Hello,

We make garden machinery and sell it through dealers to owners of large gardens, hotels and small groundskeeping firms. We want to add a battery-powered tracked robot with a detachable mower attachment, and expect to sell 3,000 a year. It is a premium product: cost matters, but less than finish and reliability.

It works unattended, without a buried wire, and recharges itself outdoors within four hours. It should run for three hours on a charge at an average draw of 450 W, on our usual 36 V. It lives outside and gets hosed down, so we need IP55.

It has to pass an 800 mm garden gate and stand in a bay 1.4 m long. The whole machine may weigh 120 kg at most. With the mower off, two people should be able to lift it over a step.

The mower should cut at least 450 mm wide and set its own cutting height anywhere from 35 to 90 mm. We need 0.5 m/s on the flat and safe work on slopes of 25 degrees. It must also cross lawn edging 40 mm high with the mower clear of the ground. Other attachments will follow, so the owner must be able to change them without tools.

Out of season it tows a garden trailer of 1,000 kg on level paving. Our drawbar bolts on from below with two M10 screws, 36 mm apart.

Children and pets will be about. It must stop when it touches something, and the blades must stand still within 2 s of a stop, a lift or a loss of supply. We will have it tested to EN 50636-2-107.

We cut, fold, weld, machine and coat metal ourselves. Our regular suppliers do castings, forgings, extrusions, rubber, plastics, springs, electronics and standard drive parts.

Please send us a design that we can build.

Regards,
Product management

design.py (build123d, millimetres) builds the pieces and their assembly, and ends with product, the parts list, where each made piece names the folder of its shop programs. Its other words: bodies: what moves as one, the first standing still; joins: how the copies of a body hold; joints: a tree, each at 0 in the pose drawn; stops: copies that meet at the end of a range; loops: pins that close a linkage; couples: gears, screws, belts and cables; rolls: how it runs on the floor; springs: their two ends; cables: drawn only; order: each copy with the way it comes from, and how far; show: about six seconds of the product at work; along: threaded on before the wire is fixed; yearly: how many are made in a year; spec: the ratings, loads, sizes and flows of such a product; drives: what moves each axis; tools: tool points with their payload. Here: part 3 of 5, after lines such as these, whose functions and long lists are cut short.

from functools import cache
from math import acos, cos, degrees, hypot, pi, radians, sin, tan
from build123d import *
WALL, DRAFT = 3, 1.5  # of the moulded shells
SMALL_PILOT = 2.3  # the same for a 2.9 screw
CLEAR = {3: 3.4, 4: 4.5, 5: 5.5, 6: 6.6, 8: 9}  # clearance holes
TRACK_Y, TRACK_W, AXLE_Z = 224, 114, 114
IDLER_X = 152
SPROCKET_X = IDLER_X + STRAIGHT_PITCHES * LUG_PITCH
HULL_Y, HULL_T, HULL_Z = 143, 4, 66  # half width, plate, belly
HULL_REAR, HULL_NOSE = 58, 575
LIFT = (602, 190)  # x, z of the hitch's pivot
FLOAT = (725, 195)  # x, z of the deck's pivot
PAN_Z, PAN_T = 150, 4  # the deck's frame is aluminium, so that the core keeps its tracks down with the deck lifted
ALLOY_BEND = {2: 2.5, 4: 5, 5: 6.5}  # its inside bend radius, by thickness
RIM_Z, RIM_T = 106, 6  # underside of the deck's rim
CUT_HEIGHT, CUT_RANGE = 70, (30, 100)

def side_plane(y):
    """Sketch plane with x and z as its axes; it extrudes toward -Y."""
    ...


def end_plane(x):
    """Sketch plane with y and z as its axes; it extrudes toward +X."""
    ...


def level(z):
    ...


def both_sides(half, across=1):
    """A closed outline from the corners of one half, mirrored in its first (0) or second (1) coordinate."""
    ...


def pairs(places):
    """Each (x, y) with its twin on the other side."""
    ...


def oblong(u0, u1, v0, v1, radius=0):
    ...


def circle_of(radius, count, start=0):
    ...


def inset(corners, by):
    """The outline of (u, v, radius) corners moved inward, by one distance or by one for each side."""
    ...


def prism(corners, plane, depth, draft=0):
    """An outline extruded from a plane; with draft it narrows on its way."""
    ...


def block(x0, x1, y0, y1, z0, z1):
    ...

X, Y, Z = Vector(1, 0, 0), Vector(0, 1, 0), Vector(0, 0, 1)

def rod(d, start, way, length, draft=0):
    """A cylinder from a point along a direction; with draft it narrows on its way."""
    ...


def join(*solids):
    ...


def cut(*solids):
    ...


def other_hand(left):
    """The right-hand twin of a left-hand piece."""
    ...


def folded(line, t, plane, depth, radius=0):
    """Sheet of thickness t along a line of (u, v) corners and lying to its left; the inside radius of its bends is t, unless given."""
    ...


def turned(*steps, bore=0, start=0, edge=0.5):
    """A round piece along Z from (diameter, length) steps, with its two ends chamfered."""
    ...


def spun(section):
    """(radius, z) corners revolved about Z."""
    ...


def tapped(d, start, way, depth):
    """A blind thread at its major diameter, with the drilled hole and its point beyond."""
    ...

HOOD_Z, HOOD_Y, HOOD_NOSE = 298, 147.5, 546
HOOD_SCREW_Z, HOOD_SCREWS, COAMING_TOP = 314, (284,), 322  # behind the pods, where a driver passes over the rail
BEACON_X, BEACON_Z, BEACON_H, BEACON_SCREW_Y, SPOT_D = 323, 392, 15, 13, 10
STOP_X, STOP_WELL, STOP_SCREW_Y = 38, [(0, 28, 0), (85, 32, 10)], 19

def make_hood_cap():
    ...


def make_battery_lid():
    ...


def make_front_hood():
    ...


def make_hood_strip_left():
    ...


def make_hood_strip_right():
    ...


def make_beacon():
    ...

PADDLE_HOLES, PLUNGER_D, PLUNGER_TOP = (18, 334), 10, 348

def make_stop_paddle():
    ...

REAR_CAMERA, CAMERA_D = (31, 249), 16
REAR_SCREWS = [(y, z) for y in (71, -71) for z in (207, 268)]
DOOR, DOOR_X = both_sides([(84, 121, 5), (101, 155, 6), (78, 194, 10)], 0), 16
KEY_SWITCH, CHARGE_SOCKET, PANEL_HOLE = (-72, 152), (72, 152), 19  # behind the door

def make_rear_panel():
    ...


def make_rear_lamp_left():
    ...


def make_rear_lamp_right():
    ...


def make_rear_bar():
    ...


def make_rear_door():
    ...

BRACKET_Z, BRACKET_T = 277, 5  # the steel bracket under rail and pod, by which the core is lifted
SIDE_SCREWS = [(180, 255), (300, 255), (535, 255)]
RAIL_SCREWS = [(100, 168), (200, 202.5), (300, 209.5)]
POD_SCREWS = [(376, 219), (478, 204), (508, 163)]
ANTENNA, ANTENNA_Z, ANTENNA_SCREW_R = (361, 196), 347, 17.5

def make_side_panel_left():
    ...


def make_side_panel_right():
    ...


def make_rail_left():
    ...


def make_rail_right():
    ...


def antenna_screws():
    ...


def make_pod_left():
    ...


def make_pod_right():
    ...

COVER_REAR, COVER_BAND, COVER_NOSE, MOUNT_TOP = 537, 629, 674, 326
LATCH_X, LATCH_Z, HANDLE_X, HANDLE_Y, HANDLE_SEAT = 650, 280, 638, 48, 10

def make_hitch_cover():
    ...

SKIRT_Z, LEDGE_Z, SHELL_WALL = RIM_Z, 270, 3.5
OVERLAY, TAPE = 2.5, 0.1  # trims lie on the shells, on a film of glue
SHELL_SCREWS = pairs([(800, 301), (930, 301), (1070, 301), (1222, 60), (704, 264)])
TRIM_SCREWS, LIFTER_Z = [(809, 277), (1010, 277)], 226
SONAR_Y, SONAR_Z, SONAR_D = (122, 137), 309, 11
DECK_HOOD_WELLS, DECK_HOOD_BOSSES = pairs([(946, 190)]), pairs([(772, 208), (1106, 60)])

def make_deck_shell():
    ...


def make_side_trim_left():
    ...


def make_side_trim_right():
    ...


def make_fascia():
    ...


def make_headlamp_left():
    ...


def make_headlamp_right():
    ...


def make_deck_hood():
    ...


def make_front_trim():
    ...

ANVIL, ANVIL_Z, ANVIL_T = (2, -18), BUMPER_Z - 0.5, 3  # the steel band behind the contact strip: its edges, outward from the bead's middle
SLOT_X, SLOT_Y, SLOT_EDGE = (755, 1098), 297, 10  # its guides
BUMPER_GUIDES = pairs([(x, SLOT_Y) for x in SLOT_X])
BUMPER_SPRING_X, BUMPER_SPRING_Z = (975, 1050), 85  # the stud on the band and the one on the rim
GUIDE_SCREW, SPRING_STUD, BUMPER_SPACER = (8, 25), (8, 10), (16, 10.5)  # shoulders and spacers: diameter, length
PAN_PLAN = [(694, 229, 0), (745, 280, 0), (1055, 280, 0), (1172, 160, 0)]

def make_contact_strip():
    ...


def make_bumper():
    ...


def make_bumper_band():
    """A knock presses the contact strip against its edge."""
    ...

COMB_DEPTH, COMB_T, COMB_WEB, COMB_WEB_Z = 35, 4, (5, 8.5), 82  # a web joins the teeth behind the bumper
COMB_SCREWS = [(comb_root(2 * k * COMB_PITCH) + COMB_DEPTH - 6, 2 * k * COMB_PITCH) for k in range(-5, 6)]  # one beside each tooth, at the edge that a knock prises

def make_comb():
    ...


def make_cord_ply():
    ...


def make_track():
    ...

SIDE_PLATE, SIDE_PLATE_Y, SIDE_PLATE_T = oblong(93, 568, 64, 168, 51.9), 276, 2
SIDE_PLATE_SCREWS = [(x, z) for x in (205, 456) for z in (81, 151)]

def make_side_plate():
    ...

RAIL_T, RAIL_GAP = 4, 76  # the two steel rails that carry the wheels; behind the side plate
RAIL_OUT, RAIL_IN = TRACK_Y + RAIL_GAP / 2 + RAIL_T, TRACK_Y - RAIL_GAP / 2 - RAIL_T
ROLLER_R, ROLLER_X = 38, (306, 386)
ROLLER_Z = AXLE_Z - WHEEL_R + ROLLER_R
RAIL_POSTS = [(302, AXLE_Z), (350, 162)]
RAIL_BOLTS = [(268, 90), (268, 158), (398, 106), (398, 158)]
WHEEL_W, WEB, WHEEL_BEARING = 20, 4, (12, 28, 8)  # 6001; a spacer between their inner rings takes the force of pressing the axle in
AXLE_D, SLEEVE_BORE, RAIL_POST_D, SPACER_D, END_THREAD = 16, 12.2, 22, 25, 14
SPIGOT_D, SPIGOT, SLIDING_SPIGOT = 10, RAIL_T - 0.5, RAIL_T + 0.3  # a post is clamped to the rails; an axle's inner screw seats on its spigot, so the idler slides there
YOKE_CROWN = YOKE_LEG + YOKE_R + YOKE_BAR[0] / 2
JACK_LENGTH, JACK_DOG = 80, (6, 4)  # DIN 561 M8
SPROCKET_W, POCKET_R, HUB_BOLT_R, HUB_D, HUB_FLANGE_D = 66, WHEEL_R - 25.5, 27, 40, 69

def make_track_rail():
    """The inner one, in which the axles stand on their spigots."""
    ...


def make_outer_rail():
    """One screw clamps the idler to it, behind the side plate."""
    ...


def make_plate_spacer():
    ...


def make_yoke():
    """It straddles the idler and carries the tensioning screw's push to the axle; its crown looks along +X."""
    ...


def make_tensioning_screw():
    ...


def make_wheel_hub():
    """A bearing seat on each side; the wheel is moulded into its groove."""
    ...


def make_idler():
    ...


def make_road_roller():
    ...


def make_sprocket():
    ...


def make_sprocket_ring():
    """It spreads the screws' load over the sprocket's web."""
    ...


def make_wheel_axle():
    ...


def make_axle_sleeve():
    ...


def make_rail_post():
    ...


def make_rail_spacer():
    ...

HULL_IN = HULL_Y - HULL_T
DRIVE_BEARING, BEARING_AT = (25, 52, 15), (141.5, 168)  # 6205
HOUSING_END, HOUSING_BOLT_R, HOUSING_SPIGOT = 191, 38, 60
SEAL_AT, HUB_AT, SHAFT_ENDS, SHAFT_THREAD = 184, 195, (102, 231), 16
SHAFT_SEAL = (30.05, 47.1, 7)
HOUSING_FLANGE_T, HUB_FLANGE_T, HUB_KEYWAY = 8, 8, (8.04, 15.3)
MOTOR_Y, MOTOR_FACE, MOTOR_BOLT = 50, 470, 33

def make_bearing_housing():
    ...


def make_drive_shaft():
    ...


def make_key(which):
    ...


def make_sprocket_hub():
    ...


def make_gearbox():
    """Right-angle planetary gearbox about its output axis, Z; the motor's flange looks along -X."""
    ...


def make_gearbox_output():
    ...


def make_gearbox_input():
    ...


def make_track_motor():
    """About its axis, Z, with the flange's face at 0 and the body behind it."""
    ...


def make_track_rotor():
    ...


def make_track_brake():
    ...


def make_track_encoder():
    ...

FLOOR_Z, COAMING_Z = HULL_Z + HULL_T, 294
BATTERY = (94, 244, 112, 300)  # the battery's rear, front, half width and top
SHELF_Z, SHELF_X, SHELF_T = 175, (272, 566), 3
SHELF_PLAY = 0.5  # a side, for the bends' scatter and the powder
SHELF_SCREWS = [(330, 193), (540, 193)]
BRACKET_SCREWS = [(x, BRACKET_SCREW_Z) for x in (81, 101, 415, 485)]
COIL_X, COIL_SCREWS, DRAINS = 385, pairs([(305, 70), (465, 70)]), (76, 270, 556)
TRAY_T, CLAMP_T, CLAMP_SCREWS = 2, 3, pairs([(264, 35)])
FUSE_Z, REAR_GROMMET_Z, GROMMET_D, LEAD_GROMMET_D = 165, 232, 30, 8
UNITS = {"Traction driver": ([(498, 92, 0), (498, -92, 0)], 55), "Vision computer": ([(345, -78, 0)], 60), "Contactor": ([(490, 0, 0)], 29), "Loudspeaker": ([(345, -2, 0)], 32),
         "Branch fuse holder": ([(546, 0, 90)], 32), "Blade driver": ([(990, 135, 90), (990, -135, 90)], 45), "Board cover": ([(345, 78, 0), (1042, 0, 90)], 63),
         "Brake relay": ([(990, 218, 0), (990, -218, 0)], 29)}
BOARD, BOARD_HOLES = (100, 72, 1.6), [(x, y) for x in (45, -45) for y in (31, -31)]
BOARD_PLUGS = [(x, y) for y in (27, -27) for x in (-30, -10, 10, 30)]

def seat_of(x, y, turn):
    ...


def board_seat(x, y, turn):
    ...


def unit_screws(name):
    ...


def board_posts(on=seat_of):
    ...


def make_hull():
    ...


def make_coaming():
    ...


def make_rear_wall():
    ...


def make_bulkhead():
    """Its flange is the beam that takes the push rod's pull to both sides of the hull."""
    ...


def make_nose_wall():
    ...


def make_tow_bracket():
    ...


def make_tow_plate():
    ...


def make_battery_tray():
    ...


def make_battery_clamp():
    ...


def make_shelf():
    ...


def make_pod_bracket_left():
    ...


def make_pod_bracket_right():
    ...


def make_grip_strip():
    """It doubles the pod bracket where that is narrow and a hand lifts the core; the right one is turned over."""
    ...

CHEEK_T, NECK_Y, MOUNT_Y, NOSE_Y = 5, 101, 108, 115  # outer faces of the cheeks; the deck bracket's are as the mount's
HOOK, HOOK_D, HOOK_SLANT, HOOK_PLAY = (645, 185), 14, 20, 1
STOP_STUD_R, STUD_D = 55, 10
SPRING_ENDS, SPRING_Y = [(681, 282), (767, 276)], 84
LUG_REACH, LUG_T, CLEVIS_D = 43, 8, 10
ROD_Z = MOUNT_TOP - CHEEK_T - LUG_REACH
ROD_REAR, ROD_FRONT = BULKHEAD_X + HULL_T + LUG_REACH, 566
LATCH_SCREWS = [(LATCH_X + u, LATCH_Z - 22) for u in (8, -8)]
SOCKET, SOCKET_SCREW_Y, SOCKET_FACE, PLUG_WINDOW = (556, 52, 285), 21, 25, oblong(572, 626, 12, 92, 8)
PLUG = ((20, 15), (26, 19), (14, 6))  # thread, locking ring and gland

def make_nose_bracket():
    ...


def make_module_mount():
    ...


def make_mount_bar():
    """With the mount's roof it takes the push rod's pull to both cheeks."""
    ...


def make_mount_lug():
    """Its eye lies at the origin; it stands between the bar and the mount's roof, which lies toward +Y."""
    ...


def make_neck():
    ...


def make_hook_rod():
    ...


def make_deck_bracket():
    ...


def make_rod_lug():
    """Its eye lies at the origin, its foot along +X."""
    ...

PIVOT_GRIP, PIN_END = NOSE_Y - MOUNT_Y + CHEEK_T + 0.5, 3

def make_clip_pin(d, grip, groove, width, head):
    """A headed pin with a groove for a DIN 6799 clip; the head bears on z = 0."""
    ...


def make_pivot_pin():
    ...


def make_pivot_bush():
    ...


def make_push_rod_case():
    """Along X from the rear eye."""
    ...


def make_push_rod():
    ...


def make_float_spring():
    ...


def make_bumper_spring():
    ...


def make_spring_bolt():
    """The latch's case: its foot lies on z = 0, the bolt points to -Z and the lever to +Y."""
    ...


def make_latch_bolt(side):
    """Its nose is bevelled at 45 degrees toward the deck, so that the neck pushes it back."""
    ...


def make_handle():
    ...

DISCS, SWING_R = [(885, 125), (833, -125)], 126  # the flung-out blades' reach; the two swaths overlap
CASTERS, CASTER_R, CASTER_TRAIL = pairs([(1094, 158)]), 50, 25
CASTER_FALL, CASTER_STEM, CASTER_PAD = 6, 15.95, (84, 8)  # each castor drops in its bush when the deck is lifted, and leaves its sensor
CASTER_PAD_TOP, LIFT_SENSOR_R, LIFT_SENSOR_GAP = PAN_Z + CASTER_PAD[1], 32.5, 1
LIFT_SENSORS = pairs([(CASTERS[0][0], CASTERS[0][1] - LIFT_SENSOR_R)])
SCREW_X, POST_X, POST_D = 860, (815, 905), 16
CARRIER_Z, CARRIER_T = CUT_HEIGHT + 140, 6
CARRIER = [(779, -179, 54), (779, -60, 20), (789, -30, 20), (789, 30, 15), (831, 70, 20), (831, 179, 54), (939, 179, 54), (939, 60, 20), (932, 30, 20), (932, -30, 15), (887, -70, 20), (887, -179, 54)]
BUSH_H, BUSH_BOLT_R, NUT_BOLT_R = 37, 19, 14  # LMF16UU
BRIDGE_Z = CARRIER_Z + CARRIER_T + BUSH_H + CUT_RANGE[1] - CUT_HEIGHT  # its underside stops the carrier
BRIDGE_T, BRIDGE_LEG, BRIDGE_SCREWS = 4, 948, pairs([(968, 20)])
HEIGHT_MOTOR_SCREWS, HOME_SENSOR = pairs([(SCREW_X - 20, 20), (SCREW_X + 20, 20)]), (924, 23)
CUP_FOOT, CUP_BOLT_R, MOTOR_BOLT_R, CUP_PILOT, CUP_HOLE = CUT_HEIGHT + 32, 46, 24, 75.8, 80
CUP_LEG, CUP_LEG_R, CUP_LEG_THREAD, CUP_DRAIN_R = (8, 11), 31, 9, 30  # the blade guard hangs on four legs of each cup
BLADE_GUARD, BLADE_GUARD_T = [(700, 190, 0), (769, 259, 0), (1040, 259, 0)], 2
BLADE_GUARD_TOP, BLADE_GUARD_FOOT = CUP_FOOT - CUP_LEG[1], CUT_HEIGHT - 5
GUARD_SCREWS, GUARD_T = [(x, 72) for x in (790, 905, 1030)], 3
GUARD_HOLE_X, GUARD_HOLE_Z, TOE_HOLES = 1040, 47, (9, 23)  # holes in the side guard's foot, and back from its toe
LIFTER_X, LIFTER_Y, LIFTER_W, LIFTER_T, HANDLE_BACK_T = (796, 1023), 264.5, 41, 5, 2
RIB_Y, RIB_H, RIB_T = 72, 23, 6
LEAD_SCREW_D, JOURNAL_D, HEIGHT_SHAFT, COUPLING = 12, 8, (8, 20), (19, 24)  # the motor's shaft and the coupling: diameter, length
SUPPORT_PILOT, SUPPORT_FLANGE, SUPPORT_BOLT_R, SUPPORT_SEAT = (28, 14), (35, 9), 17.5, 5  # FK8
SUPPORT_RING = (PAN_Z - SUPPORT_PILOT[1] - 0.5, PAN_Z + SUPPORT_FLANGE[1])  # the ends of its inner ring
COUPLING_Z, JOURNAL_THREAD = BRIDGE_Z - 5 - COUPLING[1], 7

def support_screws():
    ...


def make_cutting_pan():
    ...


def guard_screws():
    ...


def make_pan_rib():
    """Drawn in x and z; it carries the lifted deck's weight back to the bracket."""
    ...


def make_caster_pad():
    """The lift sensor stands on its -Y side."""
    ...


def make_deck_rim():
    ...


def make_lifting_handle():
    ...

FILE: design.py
def make_handle_back():
    """Drawn in x and z; it shuts the grip's recess off from the cutting unit."""
    with BuildPart() as back:
        add(prism(oblong(LIFTER_X[0] - LIFTER_T, LIFTER_X[1] + LIFTER_T, PAN_Z, LIFTER_Z, 4), Plane.XY, HANDLE_BACK_T))
    return back.part


def make_side_guard_left():
    side = PAN_PLAN[1][1]
    knee, toe = (1064, side), (1106, 243)
    way = (Vector(toe) - Vector(knee)).normalized()
    with BuildPart() as guard:
        add(folded([(748, side), knee, toe], GUARD_T, level(38), 52))
        cut(*[rod(CLEAR[5], Vector(*toe, GUARD_HOLE_Z) - way * back, Z.cross(way), GUARD_T) for back in TOE_HOLES])
        cut(prism([(740, 30), (1050, 30), (1050, 38), (1030, 38), (960, 54), (740, 54)], side_plane(side + 5), 6))
        cut(*[rod(CLEAR[5], (x, side, z), Y, GUARD_T) for x, z in [*GUARD_SCREWS, (GUARD_HOLE_X, GUARD_HOLE_Z)]])
    return guard.part


def make_side_guard_right():
    return other_hand(make_side_guard_left())


def cup_screws():
    return [(x + u, y + v) for x, y in DISCS for u, v in circle_of(CUP_BOLT_R, 4, 45)]


def bush_screws():
    return [(x + u, v) for x in POST_X for u, v in circle_of(BUSH_BOLT_R, 4, 45)]


def nut_screws():
    return pairs([(SCREW_X, NUT_BOLT_R)])


def make_carrier():
    with BuildPart() as carrier:
        add(prism(CARRIER, level(CARRIER_Z), CARRIER_T))
        holes = [(CUP_PILOT + 0.2, DISCS), (5, cup_screws()), (4, bush_screws() + nut_screws()), (POST_D + 2, [(x, 0) for x in POST_X]), (18.4, [(SCREW_X, 0)])]
        cut(*[rod(d, (x, y, CARRIER_Z), Z, CARRIER_T) for d, places in holes for x, y in places])
    return carrier.part


def make_bridge():
    with BuildPart() as bridge:
        add(folded([(POST_X[0] - 16, BRIDGE_Z), (BRIDGE_LEG - BRIDGE_T, BRIDGE_Z), (BRIDGE_LEG - BRIDGE_T, PAN_Z), (BRIDGE_LEG + 32, PAN_Z)], BRIDGE_T, side_plane(35), 70, ALLOY_BEND[BRIDGE_T]))
        holes = [(CLEAR[8], [(x, 0) for x in POST_X]), (22, [(SCREW_X, 0)]), (4, HEIGHT_MOTOR_SCREWS), (8.5, [HOME_SENSOR])]
        cut(*[rod(d, (x, y, BRIDGE_Z), Z, BRIDGE_T) for d, places in holes for x, y in places])
        cut(*[rod(CLEAR[5], (x, y, PAN_Z), Z, BRIDGE_T) for x, y in BRIDGE_SCREWS])
    return bridge.part


def make_guide_post():
    with BuildPart() as post:
        add(turned((POST_D - 0.04, BRIDGE_Z - PAN_Z)))
        cut(tapped(8, (0, 0, 0), Z, 16), tapped(8, (0, 0, BRIDGE_Z - PAN_Z), -Z, 16))
    return post.part


def make_flanged(body, height, flange, thick, bore, screws, under=0):
    """A flanged bush or nut that stands on z = 0."""
    with BuildPart() as part:
        add(turned(*([(body, under)] if under else []), (flange, thick), *([(body, height - thick)] if height > thick else []), bore=bore, start=-under))
        with Locations(*screws):
            Hole(CLEAR[4] / 2, 60)
    return part.part


def make_screw_support():
    """A pair of angular contact bearings in a flanged case; it takes the cutting unit's weight into the pan."""
    (pilot, deep), (square, thick) = SUPPORT_PILOT, SUPPORT_FLANGE
    with BuildPart() as case:
        add(prism(oblong(-square / 2, square / 2, -square / 2, square / 2, 4), level(PAN_Z), thick))
        join(turned((pilot, deep + 1), start=PAN_Z - deep))
        cut(rod(14.1, (0, 0, PAN_Z - deep), Z, deep + thick))
        for x, y in circle_of(SUPPORT_BOLT_R, 4, 45):
            cut(rod(CLEAR[3], (x, y, PAN_Z), Z, thick), rod(6.5, (x, y, PAN_Z + SUPPORT_SEAT), Z, thick))
    return case.part


def make_lead_screw():
    """Solid, with a journal at each end; the lower one ends in the lock nut's thread."""
    low, shoulder = SUPPORT_RING[0] - JOURNAL_THREAD, SUPPORT_RING[1]
    with BuildPart() as screw:
        add(turned((JOURNAL_D, shoulder - low), (LEAD_SCREW_D, COUPLING_Z - shoulder), (JOURNAL_D, COUPLING[1] / 2 - 0.5), start=low))
    return screw.part


def make_height_motor_output():
    with BuildPart() as output:
        add(turned(HEIGHT_SHAFT, (12, 19.9), start=BRIDGE_Z + BRIDGE_T - HEIGHT_SHAFT[1]))
    return output.part


def make_height_motor():
    with BuildPart() as motor:
        add(prism(oblong(-25, 25, -25, 25, 4), Plane.XY, 5))
        join(turned((42, 28), (37, 48), start=5))
        cut(rod(12.1, (0, 0, 0), Z, 20), *[rod(CLEAR[4], (x - SCREW_X, y, 0), Z, 5) for x, y in HEIGHT_MOTOR_SCREWS])
    return motor.part


CUP_H, CUP_FLAT = CARRIER_Z - CUP_FOOT, 51
CUP_SECTION = [(11, 0), (36, 0, 3), (37.8, CUP_H - 4, 1), (52, CUP_H - 4), (52.2, CUP_H), (CUP_PILOT / 2, CUP_H), (CUP_PILOT / 2, CUP_H + 2.5, 0.5), (35, CUP_H + 2.5, 1), (33, 4, 1), (11.1, 4)]


def cup_threads():
    return [tapped(4, (x, y, -CUP_LEG[1]), Z, CUP_LEG_THREAD) for x, y in circle_of(CUP_LEG_R, 4, 45)]


def make_motor_cup():
    """It carries the motor's heat to the disc's draught and to the carrier, in which its rim is piloted."""
    with BuildPart() as cup:
        add(spun(CUP_SECTION))
        cut(prism(oblong(CUP_FLAT, CUP_FLAT + 10, -15, 15), level(CUP_H - 4), 4, 1))  # the gate is trimmed off at this flat
        join(*[rod(CUP_LEG[0], (x, y, -CUP_LEG[1]), Z, CUP_LEG[1] + 3.5, -1.5) for x, y in circle_of(CUP_LEG_R, 4, 45)])
        cut(*cup_threads(), *[rod(CLEAR[4], (x, y, 0), Z, 5) for x, y in circle_of(MOTOR_BOLT_R, 4) + circle_of(CUP_DRAIN_R, 2, 22.5)])
        with Locations((0, 0, CUP_H)):
            with PolarLocations(CUP_BOLT_R, 4, 45):
                Hole(CLEAR[5] / 2, 5)
    return cup.part


def make_blade_motor():
    """Its face lies on z = 0 and looks down."""
    with BuildPart() as stator:
        add(turned((21.9, 3), (63, 76), start=-3))
        cut(rod(10.1, (0, 0, -3), Z, 75), rod(37, (0, 0, 12), Z, 50), *[rod(4, (x, y, 0), Z, 8) for x, y in circle_of(MOTOR_BOLT_R, 4)])
    return stator.part


DISC_Z = CUT_HEIGHT + 1  # underside of the disc's rim
SHAFT_TIP = DISC_Z + 9 - CUP_FOOT - 4
DISC_SECTION = [(8.1, 10), (30, 10, 6), (78, 0, 10), (112, 0), (111.8, 6), (109.3, 6), (109, 3.2), (78.5, 3.2, 8), (30.5, 13.5, 8), (8.2, 13.5)]
BLADE_R, BLADES, DISC_BOLT_R = 100, 5, 16
BLADE, BLADE_T, BLADE_HOLE = oblong(-9, SWING_R - BLADE_R - 0.5, -9, 9, 1), 0.8, 6.4
BLADE_BEVEL, BLADE_LAND = 20, 0.05
DISC_HUB, DISC_HUB_BORE, SET_SCREW_Z = [(16, 4.5), (44, 6), (22, 8.5)], 10.02, 23.5

def make_blade_rotor():
    with BuildPart() as rotor:
        add(turned((10, 12.2 - SHAFT_TIP), (36, 49.6), (10, 9), start=SHAFT_TIP))
        cut(block(4, 6, -5, 5, SHAFT_TIP, -5), tapped(5, (0, 0, SHAFT_TIP), Z, 10))  # the flat takes the hub's set screw
    return rotor.part


def make_disc_hub():
    with BuildPart() as hub:
        add(turned(*DISC_HUB, bore=DISC_HUB_BORE, start=9))
        with PolarLocations(DISC_BOLT_R, 3, 60):
            Hole(5 / 2, 40)
        cut(rod(4, (0, 0, SET_SCREW_Z), X, 12))
    return hub.part


def make_cutting_disc():
    with BuildPart() as disc:
        add(spun(DISC_SECTION))
        for x, y in circle_of(BLADE_R, BLADES):
            join(rod(10.5, (x, y, 1), Z, 9, 1.5))
            cut(rod(5, (x, y, 0), Z, 7.5))  # for a heat-set insert
        with PolarLocations(DISC_BOLT_R, 3, 60):
            Hole(CLEAR[5] / 2, 20)
    return disc.part


def make_blade():
    run = (BLADE_T - BLADE_LAND) / tan(radians(BLADE_BEVEL))
    with BuildPart() as blade:
        add(prism(BLADE, Plane.XY, BLADE_T))
        Hole(BLADE_HOLE / 2)
        for s in (1, -1):  # both long edges are ground, since the disc turns either way
            cut(prism([(s * 9, BLADE_LAND), (s * (9 - run), BLADE_T), (s * 9, BLADE_T)], end_plane(-10), 40))
    return blade.part


CASTER_SHANK, CASTER_THREAD = PAN_T + CASTER_PAD[1] + BUSH_H + CASTER_FALL, 19


def make_caster_stem():
    """Its top plate bears the pan, and is the lift sensor's target."""
    with BuildPart() as stem:
        add(turned((56, 19), (76, 3), (CASTER_STEM, CASTER_SHANK), (12, CASTER_THREAD), start=-22))
    return stem.part


CASTER_DROP = PAN_Z - PAN_T - CASTER_R


def make_caster_fork():
    leg = [(-22, -22.1), (22, -22.1), (22, -40), (-CASTER_TRAIL + 10, -CASTER_DROP - 11, 9), (-CASTER_TRAIL - 12, -CASTER_DROP - 11, 9), (-CASTER_TRAIL - 12, -60)]
    with BuildPart() as fork:
        add(prism(leg, side_plane(18), 36))
        cut(block(-60, 30, -15, 15, -130, -30))
        join(rod(10, (-CASTER_TRAIL, -21, -CASTER_DROP), Y, 42))
    return fork.part


def make_caster_wheel():
    with BuildPart() as wheel:
        add(spun(both_sides([(5.05, 14.8), (14, 14.8), (16, 7), (34, 7), (36, 14), (CASTER_R, 14, 6)])))
    return wheel.part


# ---------------------------------------------------------------- electrics

GASKET_T, COVER_SPACER = 3, (6, 2)  # the spacers let the foam be squeezed by a third
COVER_H, COVER_WALL, EAR_T = 36, 2.5, 3
COVER_PLAN, COVER_FLANGE = oblong(-56, 56, -42, 42, 6), oblong(-69, 69, -46, 46, 8)
COVER_WINDOW = oblong(-42, 42, -34, 34, 4)  # the plugs go in here; then the seal and the lid slide down the leads
LEAD_SEAL, LEAD_SEAL_T, LEAD_HOLE = oblong(-53, 53, -39, 39, 4), 2, 3.2  # its holes stretch over the 4 mm leads
LEAD_HOLES = [*BOARD_PLUGS, (37.5, -27)]  # the input plug has two leads
LEAD_LID_T, LID_HOLE, LID_SCREWS, LID_COLLAR = 2, 8, pairs([(48, 16), (-48, 16)]), (5, 1.3)  # the collars let the seal be squeezed by a third


def make_control_board():
    with BuildPart() as board:
        add(prism(oblong(-BOARD[0] / 2, BOARD[0] / 2, -BOARD[1] / 2, BOARD[1] / 2), Plane.XY, BOARD[2]))
        with Locations(*BOARD_HOLES):
            Hole(3.2 / 2)
    return board.part


def board_cover_body(t):
    return prism(inset(COVER_PLAN, t), Plane.XY, COVER_H - t, DRAFT)


def make_board_cover():
    with BuildPart() as cover:
        add(board_cover_body(0))
        join(prism(COVER_FLANGE, Plane.XY, EAR_T, 3))
        cut(board_cover_body(COVER_WALL))
        for x, y in LID_SCREWS:
            join(rod(6.4, (x, y, COVER_H - 1), -Z, 7, 1), rod(LID_COLLAR[0], (x, y, COVER_H), Z, LID_COLLAR[1]))
        cut(prism(COVER_WINDOW, level(COVER_H), -COVER_WALL), *[rod(SMALL_PILOT, (x, y, COVER_H + LID_COLLAR[1]), -Z, 10) for x, y in LID_SCREWS])
        with Locations(*[(s * UNITS["Board cover"][1], 0) for s in (1, -1)]):
            Hole(CLEAR[3] / 2, 5)
    return cover.part


def make_cover_gasket():
    with BuildPart() as gasket:
        add(prism(COVER_FLANGE, Plane.XY, GASKET_T))
        cut(prism(inset(COVER_PLAN, COVER_WALL), Plane.XY, GASKET_T))
        with Locations(*[(s * UNITS["Board cover"][1], 0) for s in (1, -1)]):
            Hole(COVER_SPACER[0] / 2)
    return gasket.part


def make_lead_seal():
    """A sheet of closed-cell foam on the cover's roof. It and the lid are put on the harness before the plugs' housings."""
    with BuildPart() as seal:
        add(prism(LEAD_SEAL, Plane.XY, LEAD_SEAL_T))
        with Locations(*LEAD_HOLES):
            Hole(LEAD_HOLE / 2)
        with Locations(*LID_SCREWS):
            Hole(LID_COLLAR[0] / 2)
    return seal.part


def make_lead_lid():
    """Its holes stand clear of the leads, so that the seal is their grommet. The input plug's two leads share a slot."""
    (x0, y), (x1, _), half = *LEAD_HOLES[-2:], LID_HOLE / 2
    with BuildPart() as lid:
        add(prism(LEAD_SEAL, Plane.XY, LEAD_LID_T))
        cut(prism(oblong(x0 - half, x1 + half, y - half, y + half, half), Plane.XY, LEAD_LID_T))
        with Locations(*LEAD_HOLES[:-2]):
            Hole(half)
        with Locations(*LID_SCREWS):
            Hole(3.2 / 2)
    return lid.part


def make_module(length, width, height, fins=0, screw=3):
    """A sealed unit with an ear at each end."""
    with BuildPart() as unit:
        add(prism(oblong(-length / 2, length / 2, -width / 2, width / 2, 3), Plane.XY, height))
        join(prism(oblong(-length / 2 - 12, length / 2 + 12, -9, 9, 3), Plane.XY, EAR_T))
        with Locations((length / 2 + 7, 0), (-length / 2 - 7, 0)):
            Hole(CLEAR[screw] / 2, 4)
        if fins:
            cut(*[block(-length / 4, length / 4, y - 2, y + 2, height - 6, height) for y in range(4 - 4 * fins, 4 * fins, 8)])
    return unit.part


def make_loudspeaker():
    with BuildPart() as speaker:
        add(make_module(50, 50, 22))
        cut(spun([(0, 18), (6, 16), (20, 22), (0, 22)]))
    return speaker.part


def make_battery():
    rear, front, half, top = BATTERY
    middle = (rear + front) / 2
    with BuildPart() as pack:
        add(prism(oblong(rear, front, -half, half, 12), level(FLOOR_Z + TRAY_T), top - FLOOR_Z - TRAY_T))
        chamfer(pack.edges().group_by(Axis.Z)[0], 2)
        join(prism(oblong(-60, 60, top - 10, top + 36, 12), end_plane(middle - 10), 20) - prism(oblong(-46, 46, top - 20, top + 24, 8), end_plane(middle - 11), 22))
        join(prism(oblong(rear + 8, rear + 38, -95, -40, 4), level(top), 14))  # its plug
    return pack.part


def make_charging_receiver():
    with BuildPart() as coil:
        add(prism(oblong(COIL_X - 92, COIL_X + 92, -82, 82, 12), level(HULL_Z), -7))
        join(rod(13.5, (COIL_X, 0, HULL_Z), Z, 10))
        cut(*[rod(CLEAR[4], (x, y, HULL_Z), -Z, 4) + rod(9, (x, y, HULL_Z - 4), -Z, 3) for x, y in COIL_SCREWS])
    return coil.part


def make_round(*steps, bore=0, start=0, edge=0.3):
    """A bought round part from (diameter, length) steps along Z."""
    with BuildPart() as part:
        add(turned(*steps, bore=bore, start=start, edge=edge))
    return part.part


def make_camera():
    with BuildPart() as camera:
        add(prism(oblong(-10, 10, -10, 10, 2), Plane.XY, -12))
        join(turned((CAMERA_D, 4), (9, 1)))
    return camera.part


def make_sonar():
    half = (SONAR_Y[1] - SONAR_Y[0]) / 2
    with BuildPart() as sonar:
        add(prism(oblong(-half - 6.5, half + 6.5, -6.5, 6.5, 6), Plane.XY, -10))
        join(*[rod(SONAR_D, (s * half, 0, 0), Z, 5) for s in (1, -1)])
    return sonar.part


def make_led_bar():
    with BuildPart() as bar:
        Box(50, 6, 4, align=(Align.CENTER, Align.CENTER, Align.MIN))
    return bar.part


def make_antenna():
    with BuildPart() as antenna:
        add(turned((8, 8), (46, 15), (22, 62), start=-8, edge=1))
        for x, y in circle_of(ANTENNA_SCREW_R, 3, 180):
            cut(rod(3.2, (x, y, 0), Z, 8), rod(7, (x, y, 7), Z, 8))
    return antenna.part


def make_stop_switch():
    """It hangs under its panel, whose face is z = 0."""
    with BuildPart() as switch:
        add(turned((16, 32), (22, 6), start=-32))
        cut(rod(PLUNGER_D + 0.1, (0, 0, -8), Z, 15))
    return switch.part


def make_key_switch():
    with BuildPart() as switch:
        add(turned((PANEL_HOLE, 30), (22, 2.5), start=-30))
        cut(rod(12.1, (0, 0, -10), Z, 13))
    return switch.part


def make_key_barrel():
    with BuildPart() as barrel:
        add(turned((12, 12.4), start=-9.9))
        cut(block(-3.5, 3.5, -0.8, 0.8, -8, 3))
    return barrel.part


def make_module_socket():
    top = MOUNT_TOP - CHEEK_T - SOCKET[2]
    with BuildPart() as socket:
        add(rod(28, (-14, 0, 0), X, 14 + SOCKET_FACE))
        join(block(-9, 9, -10, 10, 0, top), block(-9, 9, -SOCKET_SCREW_Y - 6, SOCKET_SCREW_Y + 6, top - EAR_T, top))
        cut(rod(PLUG[0][0], (SOCKET_FACE, 0, 0), -X, PLUG[0][1] + 1), *[rod(CLEAR[4], (0, s * SOCKET_SCREW_Y, top), -Z, EAR_T) for s in (1, -1)])
    return socket.part


# ---------------------------------------------------------------- standard parts

HEADS = {"ISO7380": {3: (5.7, 1.65), 4: (7.6, 2.2), 5: (9.5, 2.75), 6: (10.5, 3.3), 8: (14, 4.4)},
         "ISO4762": {4: (7, 4), 5: (8.5, 5), 6: (10, 6), 8: (13, 8)}, "ISO7380-2": {6: (13.6, 3.3), 8: (17.8, 4.4)}, "TAPPING": {2.9: (5.5, 2.4), 4.2: (8, 3.5)}}
SHOULDER_THREAD = 11
HEX_KEY, SPANNER = {3: 2, 4: 2.5, 5: 3, 6: 4, 8: 5}, {5: 8, 6: 10, 8: 13, 12: 18}


@cache
def make_screw(name):
    """A screw by its standard's name; the head bears on z = 0."""
    kind, size = name.split()[:2]
    d, length = (float(v) for v in size.lstrip("M").split("x"))
    head, high = HEADS[kind][d]
    crown = [(head / 2, high)] if kind == "ISO4762" else [(head / 2, 0.2 * high), (0.4 * head, 0.7 * high), (0.27 * head, high)]
    with BuildPart() as screw:
        add(spun([(0, -length), (d / 2, -length), (d / 2, 0), (head / 2, 0), *crown, (0, high)]))
        with BuildSketch(level(high)):
            RegularPolygon(HEX_KEY.get(d, d / 2) / 2, 6, major_radius=False)
        extrude(amount=-0.55 * high, mode=Mode.SUBTRACT)
    return screw.part


def make_shoulder_screw(d, length):
    """ISO 7379 with an M6 thread; its shoulder bears on z = 0."""
    return make_round((6, SHOULDER_THREAD), (d, length), (13, 5.5), start=-SHOULDER_THREAD)


def make_nut(d, height, collar=0, spanner=0):
    """A hexagon nut; collar is the height over a nylon insert."""
    spanner = spanner or SPANNER[d]
    with BuildPart() as nut:
        with BuildSketch():
            RegularPolygon(spanner / 2, 6, major_radius=False)
        extrude(amount=height)
        if collar:
            join(rod(0.9 * spanner, (0, 0, 0), Z, collar))
        Hole(d / 2)
    return nut.part


def make_clip(groove, outside, thick):
    with BuildPart() as clip:
        with BuildSketch():
            Circle(outside / 2)
            Circle(groove / 2, mode=Mode.SUBTRACT)
            Polygon((0, 0), (outside, -0.9 * outside), (outside, 0.9 * outside), align=None, mode=Mode.SUBTRACT)
        extrude(amount=thick)
    return clip.part


def make_bearing_ring(size, outer):
    bore, outside, width = size
    between = bore + 0.32 * (outside - bore)
    return make_round((outside, width), bore=between + 0.1) if outer else make_round((between, width), bore=bore, edge=0)


# ---------------------------------------------------------------- where the copies lie (left side first)

SIDES = (1, -1)
HERE = Location()


def facing(spot, way, x_dir=None):
    """A place whose Z points along way."""
    return Plane(spot, x_dir=x_dir or (Y if abs(Vector(way).X) > 0.9 else X), z_dir=way).location


def outward(places, y):
    """(x, z) places on both sides, with Z pointing away from the robot's middle."""
    return [facing((x, s * y, z), Y * s) for s in SIDES for x, z in places]


def inward(places, y):
    return [facing((x, s * y, z), -Y * s) for s in SIDES for x, z in places]


def up(places, z):
    return [Pos(x, y, z) for x, y in places]


def down(places, z):
    return [facing((x, y, z), -Z) for x, y in places]


def left_right(places):
    return [(x, s * y) for s in SIDES for x, y in places]


def flat_at(ys):
    """Places of a plate that is drawn in x and z, with its face at each y."""
    return [Pos(0, y) * Rot(90, 0, 0) for y in ys]


def on_back(lens, way):
    """The middle of a lens's flat back, which looks along way, with X along its longest edge."""
    back = max((f for f in lens.faces().filter_by(GeomType.PLANE) if f.normal_at().dot(way) > 0.3), key=lambda f: f.area)
    edge = back.edges().sort_by(SortBy.LENGTH)[-1]
    return Plane(back.center(), x_dir=edge % 0.5, z_dir=back.normal_at()).location


DRIVES = outward([(SPROCKET_X, AXLE_Z)], 0)
MOTORS = [facing((MOTOR_FACE, s * MOTOR_Y, AXLE_Z), X) for s in SIDES]
WHEEL_CENTRES = [(IDLER_X, AXLE_Z), *[(x, ROLLER_Z) for x in ROLLER_X]]
WHEELS = outward(WHEEL_CENTRES, TRACK_Y)
WHEEL_BEARINGS = [at * Pos(0, 0, z) for at in WHEELS for z in (-WHEEL_W / 2, WEB / 2)]
DRIVE_BEARINGS = [at * Pos(0, 0, z) for at in DRIVES for z in BEARING_AT]
JACKS = [facing((0, s * TRACK_Y, AXLE_Z), X, Z) for s in SIDES]
ROD_EYES = [facing((x, 10, ROD_Z), Y) for x in (ROD_REAR, ROD_FRONT)]
PIVOTS = outward([LIFT], NOSE_Y) + outward([FLOAT], MOUNT_Y)
DISC_SEATS = up(DISCS, DISC_Z)
BLADE_SEATS = [at * Rot(0, 0, k * 360 / BLADES) * Pos(BLADE_R) for at in DISC_SEATS for k in range(BLADES)]
SPRING_WAY = Vector(SPRING_ENDS[1][0] - SPRING_ENDS[0][0], 0, SPRING_ENDS[1][1] - SPRING_ENDS[0][1]).normalized()
BOARD_SEATS = [seat_of(*seat) for seat in UNITS["Board cover"][0]]
CARRIER_TOP, BRIDGE_TOP = CARRIER_Z + CARRIER_T, BRIDGE_Z + BRIDGE_T
POSTS = [(x, 0) for x in POST_X]
TRIM_CAPS, HOOD_CAP_Z = [(*at, z) for at, z in zip(TRIM_SCREWS, (253.2, 241.7))], 295
PADDLE_TRAVEL = 4
FLOAT_STUDS = inward(SPRING_ENDS[:1], NECK_Y - CHEEK_T) + inward([SPRING_ENDS[1], (FLOAT[0], FLOAT[1] + STOP_STUD_R)], MOUNT_Y - CHEEK_T)
COVER_TOP, SPARE_LEADS = COVER_SPACER[1] + COVER_H, (1, 8)  # the holes that the core's board leaves unused
LEAD_LID_Z = COVER_TOP + LID_COLLAR[1]
LATCHES = [facing((LATCH_X, s * MOUNT_Y, LATCH_Z), Y * s, -X * s) for s in SIDES]
CASTER_SEATS = [Pos(x, y, PAN_Z) * Rot(0, 0, 0 if y > 0 else 180) for x, y in CASTERS]
CASTER_STOP, LIFT_SENSOR_TIP = PAN_Z - PAN_T + CASTER_SHANK, PAN_Z - PAN_T + LIFT_SENSOR_GAP
DOOR_PORTS = [facing((DOOR_X, y, z), -X) for y, z in (KEY_SWITCH, CHARGE_SOCKET)]
BAND_STUDS, RIM_STUDS = (pairs([(x, SLOT_Y)]) for x in BUMPER_SPRING_X)
HOME_SENSOR_TIP, SENSOR_LENGTH = CARRIER_TOP + CUT_RANGE[1] - CUT_HEIGHT + 1, 50
CORE_UNITS = ("Traction driver", "Vision computer", "Contactor", "Loudspeaker", "Branch fuse holder")

# each kind of screw: its standard, and the places of its head
SCREWS = {
    "Housing screw": ("ISO4762 M6x20", [at * Pos(x, y, HULL_Y + HOUSING_FLANGE_T) for at in DRIVES for x, y in circle_of(HOUSING_BOLT_R, 4, 45)]),
    "Motor screw": ("ISO4762 M5x16", [facing((MOTOR_FACE - 8, s * MOTOR_Y + u * MOTOR_BOLT, AXLE_Z + v * MOTOR_BOLT), -X) for s in SIDES for u in SIDES for v in SIDES]),
    "Sprocket screw": ("ISO7380 M6x16", [at * Pos(x, y, TRACK_Y + WEB / 2 + RAIL_T) for at in DRIVES for x, y in circle_of(HUB_BOLT_R, 5)]),
    "Shaft screw": ("ISO4762 M8x16", [at * Pos(0, 0, SHAFT_ENDS[1] + 4) for at in DRIVES]),
    "Rail bolt": ("ISO7380-2 M8x20", outward(RAIL_BOLTS, RAIL_IN + RAIL_T)),
    "Inner axle screw": ("ISO7380-2 M6x12", [facing((x, s * y, z), -Y * s) for s in SIDES for places, y in ((WHEEL_CENTRES, RAIL_IN + RAIL_T - SLIDING_SPIGOT), (RAIL_POSTS, RAIL_IN)) for x, z in places]),
    "Outer axle screw": ("ISO7380-2 M6x12", outward(WHEEL_CENTRES[1:] + RAIL_POSTS, RAIL_OUT)),
    "Idler screw": ("ISO7380-2 M6x16", outward(WHEEL_CENTRES[:1], RAIL_OUT)),
    "Side plate screw": ("ISO7380 M4x8", outward(SIDE_PLATE_SCREWS, SIDE_PLATE_Y + SIDE_PLATE_T)),
    "Shelf screw": ("ISO7380 M5x16", outward(SHELF_SCREWS, HULL_Y)),
    "Bracket screw": ("ISO7380 M4x10", outward(BRACKET_SCREWS, HULL_Y + BRACKET_T)),
    "Side panel screw": ("ISO7380 M4x8", outward(SIDE_SCREWS, HULL_Y + WALL)),
    "Hood screw": ("ISO7380 M4x8", outward([(x, HOOD_SCREW_Z) for x in HOOD_SCREWS], HOOD_Y - 0.7)),
    "Cap screw": ("ISO7380 M4x8", up(pairs([(STOP_X, STOP_SCREW_Y)]), HOOD_Z + WALL)),
    "Rear panel screw": ("ISO4762 M4x8", [facing((HULL_REAR - WALL, y, z), -X) for y, z in REAR_SCREWS]),
    "Fuse screw": ("ISO7380 M4x8", [facing((HULL_REAR - EAR_T, y, FUSE_Z), -X) for y in (32, -32)]),
    "Beacon screw": ("TAPPING 2.9x9.5", up(pairs([(BEACON_X, BEACON_SCREW_Y)]), BEACON_Z + 2)),
    "Antenna screw": ("TAPPING 2.9x16", up(left_right(antenna_screws()), ANTENNA_Z + 7)),
    "Rail screw": ("TAPPING 4.2x13", down(left_right(RAIL_SCREWS[:1]), BRACKET_Z)),
    "Grip screw": ("TAPPING 4.2x19", down(left_right(RAIL_SCREWS[1:]), BRACKET_Z - BRACKET_T)),
    "Pod screw": ("ISO7380 M5x12", down(left_right(POD_SCREWS), BRACKET_Z)),
    "Receiver screw": ("ISO7380 M4x8", down(COIL_SCREWS, HULL_Z - 4)),
    "Clamp screw": ("ISO7380 M4x8", up(CLAMP_SCREWS, BATTERY[3] + CLAMP_T)),
    "Core unit screw": ("ISO7380 M3x6", [at * Pos(0, 0, EAR_T) for name in CORE_UNITS for at in unit_screws(name)]),
    "Driver screw": ("ISO7380 M3x8", [at * Pos(0, 0, EAR_T) for at in unit_screws("Blade driver") + unit_screws("Brake relay")]),
    "Board screw": ("ISO7380 M3x6", [at * Pos(0, 0, BOARD[2]) for at in board_posts(board_seat)]),
    "Board cover screw": ("ISO7380 M3x10", [at * Pos(0, 0, COVER_SPACER[1] + EAR_T) for at in unit_screws("Board cover")]),
    "Lead lid screw": ("TAPPING 2.9x9.5", [at * Pos(x, y, LEAD_LID_Z + LEAD_LID_T) for at in BOARD_SEATS for x, y in LID_SCREWS]),
    "Socket screw": ("ISO7380 M4x8", down([(SOCKET[0], SOCKET[1] + s * SOCKET_SCREW_Y) for s in SIDES], MOUNT_TOP - CHEEK_T - EAR_T)),
    "Latch screw": ("ISO4762 M5x8", outward(LATCH_SCREWS, MOUNT_Y + 3)),
    "Handle screw": ("ISO4762 M5x16", up(pairs([(HANDLE_X, HANDLE_Y)]), MOUNT_TOP + HANDLE_SEAT)),
    "Post screw": ("ISO7380 M8x16", down(POSTS, PAN_Z - PAN_T) + up(POSTS, BRIDGE_TOP)),
    "Bridge screw": ("ISO7380 M5x16", up(BRIDGE_SCREWS, PAN_Z + BRIDGE_T)),
    "Height motor screw": ("ISO4762 M4x10", up(HEIGHT_MOTOR_SCREWS, BRIDGE_TOP + 5)),
    "Bush screw": ("ISO4762 M4x12", up(bush_screws() + nut_screws(), CARRIER_TOP + 6)),
    "Support screw": ("ISO7380 M3x10", up(support_screws(), PAN_Z + SUPPORT_SEAT)),
    "Caster screw": ("ISO4762 M4x12", [at * Pos(x, y, CASTER_PAD[1] + 6) for at in CASTER_SEATS for x, y in circle_of(BUSH_BOLT_R, 4, 45)]),
    "Blade guard screw": ("ISO7380 M4x10", down(guard_screws(), BLADE_GUARD_TOP - BLADE_GUARD_T)),
    "Cup screw": ("ISO7380 M5x10", down(cup_screws(), CARRIER_Z - 4)),
    "Blade motor screw": ("ISO7380 M4x10", down([(x + u, y + v) for x, y in DISCS for u, v in circle_of(MOTOR_BOLT_R, 4)], CUP_FOOT)),
    "Disc screw": ("ISO7380 M5x10", down([(x + u, y + v) for x, y in DISCS for u, v in circle_of(DISC_BOLT_R, 3, 60)], DISC_Z + 10)),
    "Hub screw": ("ISO7380 M5x10", down(DISCS, DISC_Z + 7.8)),
    "Guard screw": ("ISO7380 M5x16", outward(GUARD_SCREWS, PAN_PLAN[1][1] + GUARD_T)),
    "Comb screw": ("ISO7380 M4x10", down(COMB_SCREWS, RIM_Z - COMB_T)),
    "Shell screw": ("ISO7380 M5x12", down(SHELL_SCREWS, RIM_Z)),
    "Deck hood screw": ("TAPPING 4.2x13", down(DECK_HOOD_BOSSES, LEDGE_Z - SHELL_WALL) + up(DECK_HOOD_WELLS, LEDGE_Z + WALL)),
    "Trim screw": ("ISO7380 M4x8", up(left_right(TRIM_SCREWS), LIFTER_Z + OVERLAY)),
}


def copies(piece, places):
    return [at * piece for at in places]


def screws(name):
    return copies(make_screw(SCREWS[name][0]), SCREWS[name][1])


if __name__ == "__main__":
    lenses = [make_hood_strip_left(), make_hood_strip_right(), make_rear_lamp_left(), make_rear_lamp_right(), make_rear_bar(), make_headlamp_left(), make_headlamp_right()]
    led_seats = [on_back(lens, way) for lens, way in zip(lenses, (-Y, Y, X, X, X, -X, -X))]
    assembly = Compound(children=[
        HERE * make_hull(),  # Hull-1
        *copies(make_coaming(), flat_at([HULL_Y, -HULL_IN])),  # Coaming
        HERE * make_rear_wall(),  # Rear wall-1
        HERE * make_bulkhead(),  # Bulkhead-1
        HERE * make_nose_wall(),  # Nose wall-1
        HERE * make_tow_bracket(),  # Tow bracket-1
        HERE * make_tow_plate(),  # Tow plate-1
        HERE * make_battery_tray(),  # Battery tray-1
        HERE * make_nose_bracket(),  # Nose bracket-1
        HERE * make_shelf(),  # Shelf-1
        HERE * make_battery_clamp(),  # Battery clamp-1
        HERE * make_battery(),  # Battery-1
        HERE * make_charging_receiver(),  # Charging receiver-1
        HERE * make_hood_cap(),  # Hood cap-1
        HERE * make_battery_lid(),  # Battery lid-1
        HERE * make_front_hood(),  # Front hood-1
        HERE * make_stop_paddle(),  # Stop paddle-1
        HERE * make_rear_panel(),  # Rear panel-1
        HERE * make_rear_door(),  # Rear door-1
        HERE * make_side_panel_left(),  # Side panel left-1
        HERE * make_side_panel_right(),  # Side panel right-1
        HERE * make_rail_left(),  # Rail left-1
        HERE * make_rail_right(),  # Rail right-1
        HERE * make_pod_left(),  # Pod left-1
        HERE * make_pod_right(),  # Pod right-1
        HERE * make_pod_bracket_left(),  # Pod bracket left-1
        HERE * make_pod_bracket_right(),  # Pod bracket right-1
        *copies(make_grip_strip(), up([(0, 0)], BRACKET_Z - BRACKET_T) + down([(0, 0)], BRACKET_Z)),  # Grip strip
        HERE * make_module_mount(),  # Module mount-1
        HERE * make_mount_bar(),  # Mount bar-1
        facing((ROD_FRONT, 0, ROD_Z), -Y) * make_mount_lug(),  # Mount lug-1
        HERE * make_neck(),  # Neck-1
        HERE * make_hitch_cover(),  # Hitch cover-1
        HERE * make_deck_bracket(),  # Deck bracket-1
        HERE * make_cutting_pan(),  # Cutting pan-1
        *copies(make_pan_rib(), flat_at([s * RIB_Y + RIB_T / 2 for s in SIDES])),  # Pan rib
        *copies(make_caster_pad(), CASTER_SEATS),  # Caster pad
        HERE * make_deck_rim(),  # Deck rim-1
        HERE * make_side_guard_left(),  # Side guard left-1
        HERE * make_side_guard_right(),  # Side guard right-1
        HERE * make_carrier(),  # Carrier-1
        HERE * make_bridge(),  # Bridge-1
        HERE * make_comb(),  # Comb-1
        HERE * make_bumper(),  # Bumper-1
        HERE * make_contact_strip(),  # Contact strip-1
        HERE * make_bumper_band(),  # Bumper band-1
        *copies(make_shoulder_screw(*GUIDE_SCREW), down(BUMPER_GUIDES + RIM_STUDS, RIM_Z)),  # Bumper screw
        *copies(make_round(BUMPER_SPACER, bore=GUIDE_SCREW[0] + 0.2), down(BUMPER_GUIDES, RIM_Z) + down(BUMPER_GUIDES, ANVIL_Z)),  # Bumper spacer
        *copies(make_shoulder_screw(*SPRING_STUD), down(BAND_STUDS, ANVIL_Z)),  # Bumper stud
        *copies(make_nut(6, 5.2), up(BAND_STUDS, ANVIL_Z + ANVIL_T)),  # Bumper nut
        *copies(make_bumper_spring(), [facing((x, y, BUMPER_SPRING_Z), X) for x, y in BAND_STUDS]),  # Bumper spring
        HERE * make_deck_shell(),  # Deck shell-1
        HERE * make_deck_hood(),  # Deck hood-1
        HERE * make_fascia(),  # Fascia-1
        HERE * make_front_trim(),  # Front trim-1
        HERE * make_side_trim_left(),  # Side trim left-1
        HERE * make_side_trim_right(),  # Side trim right-1
        HERE * lenses[0],  # Hood strip left-1
        HERE * lenses[1],  # Hood strip right-1
        HERE * lenses[2],  # Rear lamp left-1
        HERE * lenses[3],  # Rear lamp right-1
        HERE * lenses[4],  # Rear bar-1
        HERE * lenses[5],  # Headlamp left-1
        HERE * lenses[6],  # Headlamp right-1
        Pos(BEACON_X, 0, BEACON_Z) * make_beacon(),  # Beacon-1

        *copies(make_track(), outward([((IDLER_X + SPROCKET_X) / 2, AXLE_Z)], TRACK_Y)),  # Track
        *copies(make_cord_ply(), outward([((IDLER_X + SPROCKET_X) / 2, AXLE_Z)], TRACK_Y)),  # Cord ply
        *copies(make_side_plate(), flat_at([SIDE_PLATE_Y + SIDE_PLATE_T, -SIDE_PLATE_Y])),  # Side plate
        *copies(make_track_rail(), flat_at([RAIL_IN + RAIL_T, -RAIL_IN])),  # Track rail
        *copies(make_outer_rail(), flat_at([RAIL_OUT, RAIL_T - RAIL_OUT])),  # Outer rail
        *copies(make_plate_spacer(), outward(SIDE_PLATE_SCREWS, RAIL_OUT)),  # Plate spacer
        *copies(make_rail_spacer(), outward(RAIL_BOLTS, HULL_Y)),  # Rail spacer
        *copies(make_rail_post(), outward(RAIL_POSTS, TRACK_Y)),  # Rail post
        *copies(make_yoke(), WHEELS[::3]),  # Yoke
        *copies(make_tensioning_screw(), [at * Pos(0, 0, IDLER_X + YOKE_CROWN - JACK_DOG[1] + JACK_LENGTH) for at in JACKS]),  # Tensioning screw
        *copies(make_nut(8, 6.8), [at * Pos(0, 0, RAIL_POSTS[0][0] + RAIL_POST_D / 2) for at in JACKS]),  # Tensioning nut
        *copies(make_idler(), WHEELS[::3]),  # Idler
        *copies(make_road_roller(), WHEELS[1:3] + WHEELS[4:]),  # Road roller
        *copies(make_wheel_hub(), WHEELS),  # Wheel hub
        *copies(make_wheel_axle(), WHEELS),  # Wheel axle
        *copies(make_axle_sleeve(), WHEELS),  # Axle sleeve
        *copies(make_round((AXLE_D, WEB), bore=SLEEVE_BORE, start=-WEB / 2), WHEELS),  # Bearing spacer
        *copies(make_bearing_ring(WHEEL_BEARING, False), WHEEL_BEARINGS),  # Wheel bearing inner
        *copies(make_bearing_ring(WHEEL_BEARING, True), WHEEL_BEARINGS),  # Wheel bearing outer
        *copies(make_sprocket(), [at * Pos(0, 0, TRACK_Y) for at in DRIVES]),  # Sprocket
        *copies(make_sprocket_ring(), [at * Pos(0, 0, TRACK_Y + WEB / 2) for at in DRIVES]),  # Sprocket ring
        *copies(make_sprocket_hub(), DRIVES),  # Sprocket hub
        *copies(make_round((34, 3), bore=8.4, start=SHAFT_ENDS[1] + 1), DRIVES),  # Shaft washer
        *copies(make_drive_shaft(), DRIVES),  # Drive shaft
        *copies(make_key("gearbox"), DRIVES),  # Gearbox key
        *copies(make_key("sprocket"), DRIVES),  # Sprocket key
        *copies(make_bearing_housing(), DRIVES),  # Bearing housing
        *copies(make_bearing_ring(DRIVE_BEARING, False), DRIVE_BEARINGS),  # Drive bearing inner
        *copies(make_bearing_ring(DRIVE_BEARING, True), DRIVE_BEARINGS),  # Drive bearing outer
        *copies(make_round((30, 12), bore=25, start=HUB_AT - 12), DRIVES),  # Seal sleeve
        *copies(make_round(SHAFT_SEAL[1:], bore=SHAFT_SEAL[0], start=SEAL_AT), DRIVES),  # Shaft seal
        *copies(make_gearbox(), DRIVES),  # Gearbox
        *copies(make_gearbox_output(), DRIVES),  # Gearbox output
        *copies(make_gearbox_input(), MOTORS),  # Gearbox input
        *copies(make_track_motor(), MOTORS),  # Track motor
        *copies(make_track_rotor(), MOTORS),  # Track rotor
        *copies(make_track_brake(), MOTORS),  # Track brake
        *copies(make_track_encoder(), MOTORS),  # Track encoder
        facing((ROD_REAR, 0, ROD_Z), Y, -X) * make_rod_lug(),  # Rod lug-1
        Pos(ROD_REAR, 0, ROD_Z) * make_push_rod_case(),  # Push rod case-1
        Pos(ROD_REAR, 0, ROD_Z) * make_push_rod(),  # Push rod-1
        *copies(make_clip_pin(CLEVIS_D - 0.06, 20.2, 8, 1.05, 14), ROD_EYES),  # Clevis pin
        *copies(make_clip(8, 16, 1), [at * Pos(0, 0, -21.2) * Rot(0, 0, 90) for at in ROD_EYES]),  # Clevis clip
        *copies(make_pivot_pin(), PIVOTS),  # Pivot pin
        *copies(make_clip(12, 23, 1.3), [at * Pos(0, 0, -PIVOT_GRIP - 1.3) * Rot(0, 0, 180) for at in PIVOTS]),  # Pivot clip
        *copies(make_pivot_bush(), outward([LIFT], MOUNT_Y) + outward([FLOAT], NECK_Y)),  # Pivot bush
        facing((HOOK[0], 0, HOOK[1]), Y) * make_hook_rod(),  # Hook rod-1
        *copies(make_spring_bolt(), LATCHES),  # Spring bolt
        LATCHES[0] * make_latch_bolt(1),  # Latch bolt left-1
        LATCHES[1] * make_latch_bolt(-1),  # Latch bolt right-1
        Pos(HANDLE_X, 0, MOUNT_TOP) * make_handle(),  # Handle-1
        *copies(make_round((8, 13), (STUD_D, 25), (16, 7), start=-13), FLOAT_STUDS),  # Float stud
        *copies(make_nut(8, 4), [at * Pos(0, 0, -CHEEK_T) * Rot(180, 0, 0) for at in FLOAT_STUDS]),  # Stud nut
        *copies(make_float_spring(), [facing((SPRING_ENDS[0][0], s * SPRING_Y, SPRING_ENDS[0][1]), SPRING_WAY, Y.cross(SPRING_WAY)) for s in SIDES]),  # Float spring
        *copies(make_lifting_handle(), up(pairs([(0, LIFTER_Y)]), 0)),  # Lifting handle
        *copies(make_handle_back(), flat_at([LIFTER_Y - LIFTER_W / 2, LIFTER_W / 2 - LIFTER_Y + HANDLE_BACK_T])),  # Handle back
        *copies(make_caster_stem(), up(CASTERS, PAN_Z - PAN_T)),  # Caster stem
        *copies(make_caster_fork(), up(CASTERS, PAN_Z - PAN_T)),  # Caster fork
        *copies(make_caster_wheel(), [facing((x - CASTER_TRAIL, y, CASTER_R), Y) for x, y in CASTERS]),  # Caster wheel
        *copies(make_flanged(28, BUSH_H, 48, 6, POST_D, circle_of(BUSH_BOLT_R, 4, 45)), up(CASTERS, CASTER_PAD_TOP)),  # Caster bush
        *copies(make_round((24, 2.5), bore=13, edge=0), up(CASTERS, CASTER_STOP)),  # Caster washer
        *copies(make_nut(12, 10.8, 14.4), up(CASTERS, CASTER_STOP + 2.5)),  # Caster nut
        *copies(make_round((8, SENSOR_LENGTH)), up(LIFT_SENSORS, LIFT_SENSOR_TIP)),  # Lift sensor
        *copies(make_nut(5, 4.7, 6.2), inward(SHELF_SCREWS, HULL_IN - SHELF_PLAY - SHELF_T)),  # Shelf nut
        *copies(make_nut(5, 4.7, 6.2), inward(GUARD_SCREWS, PAN_PLAN[1][1] - PAN_T)),  # Guard nut
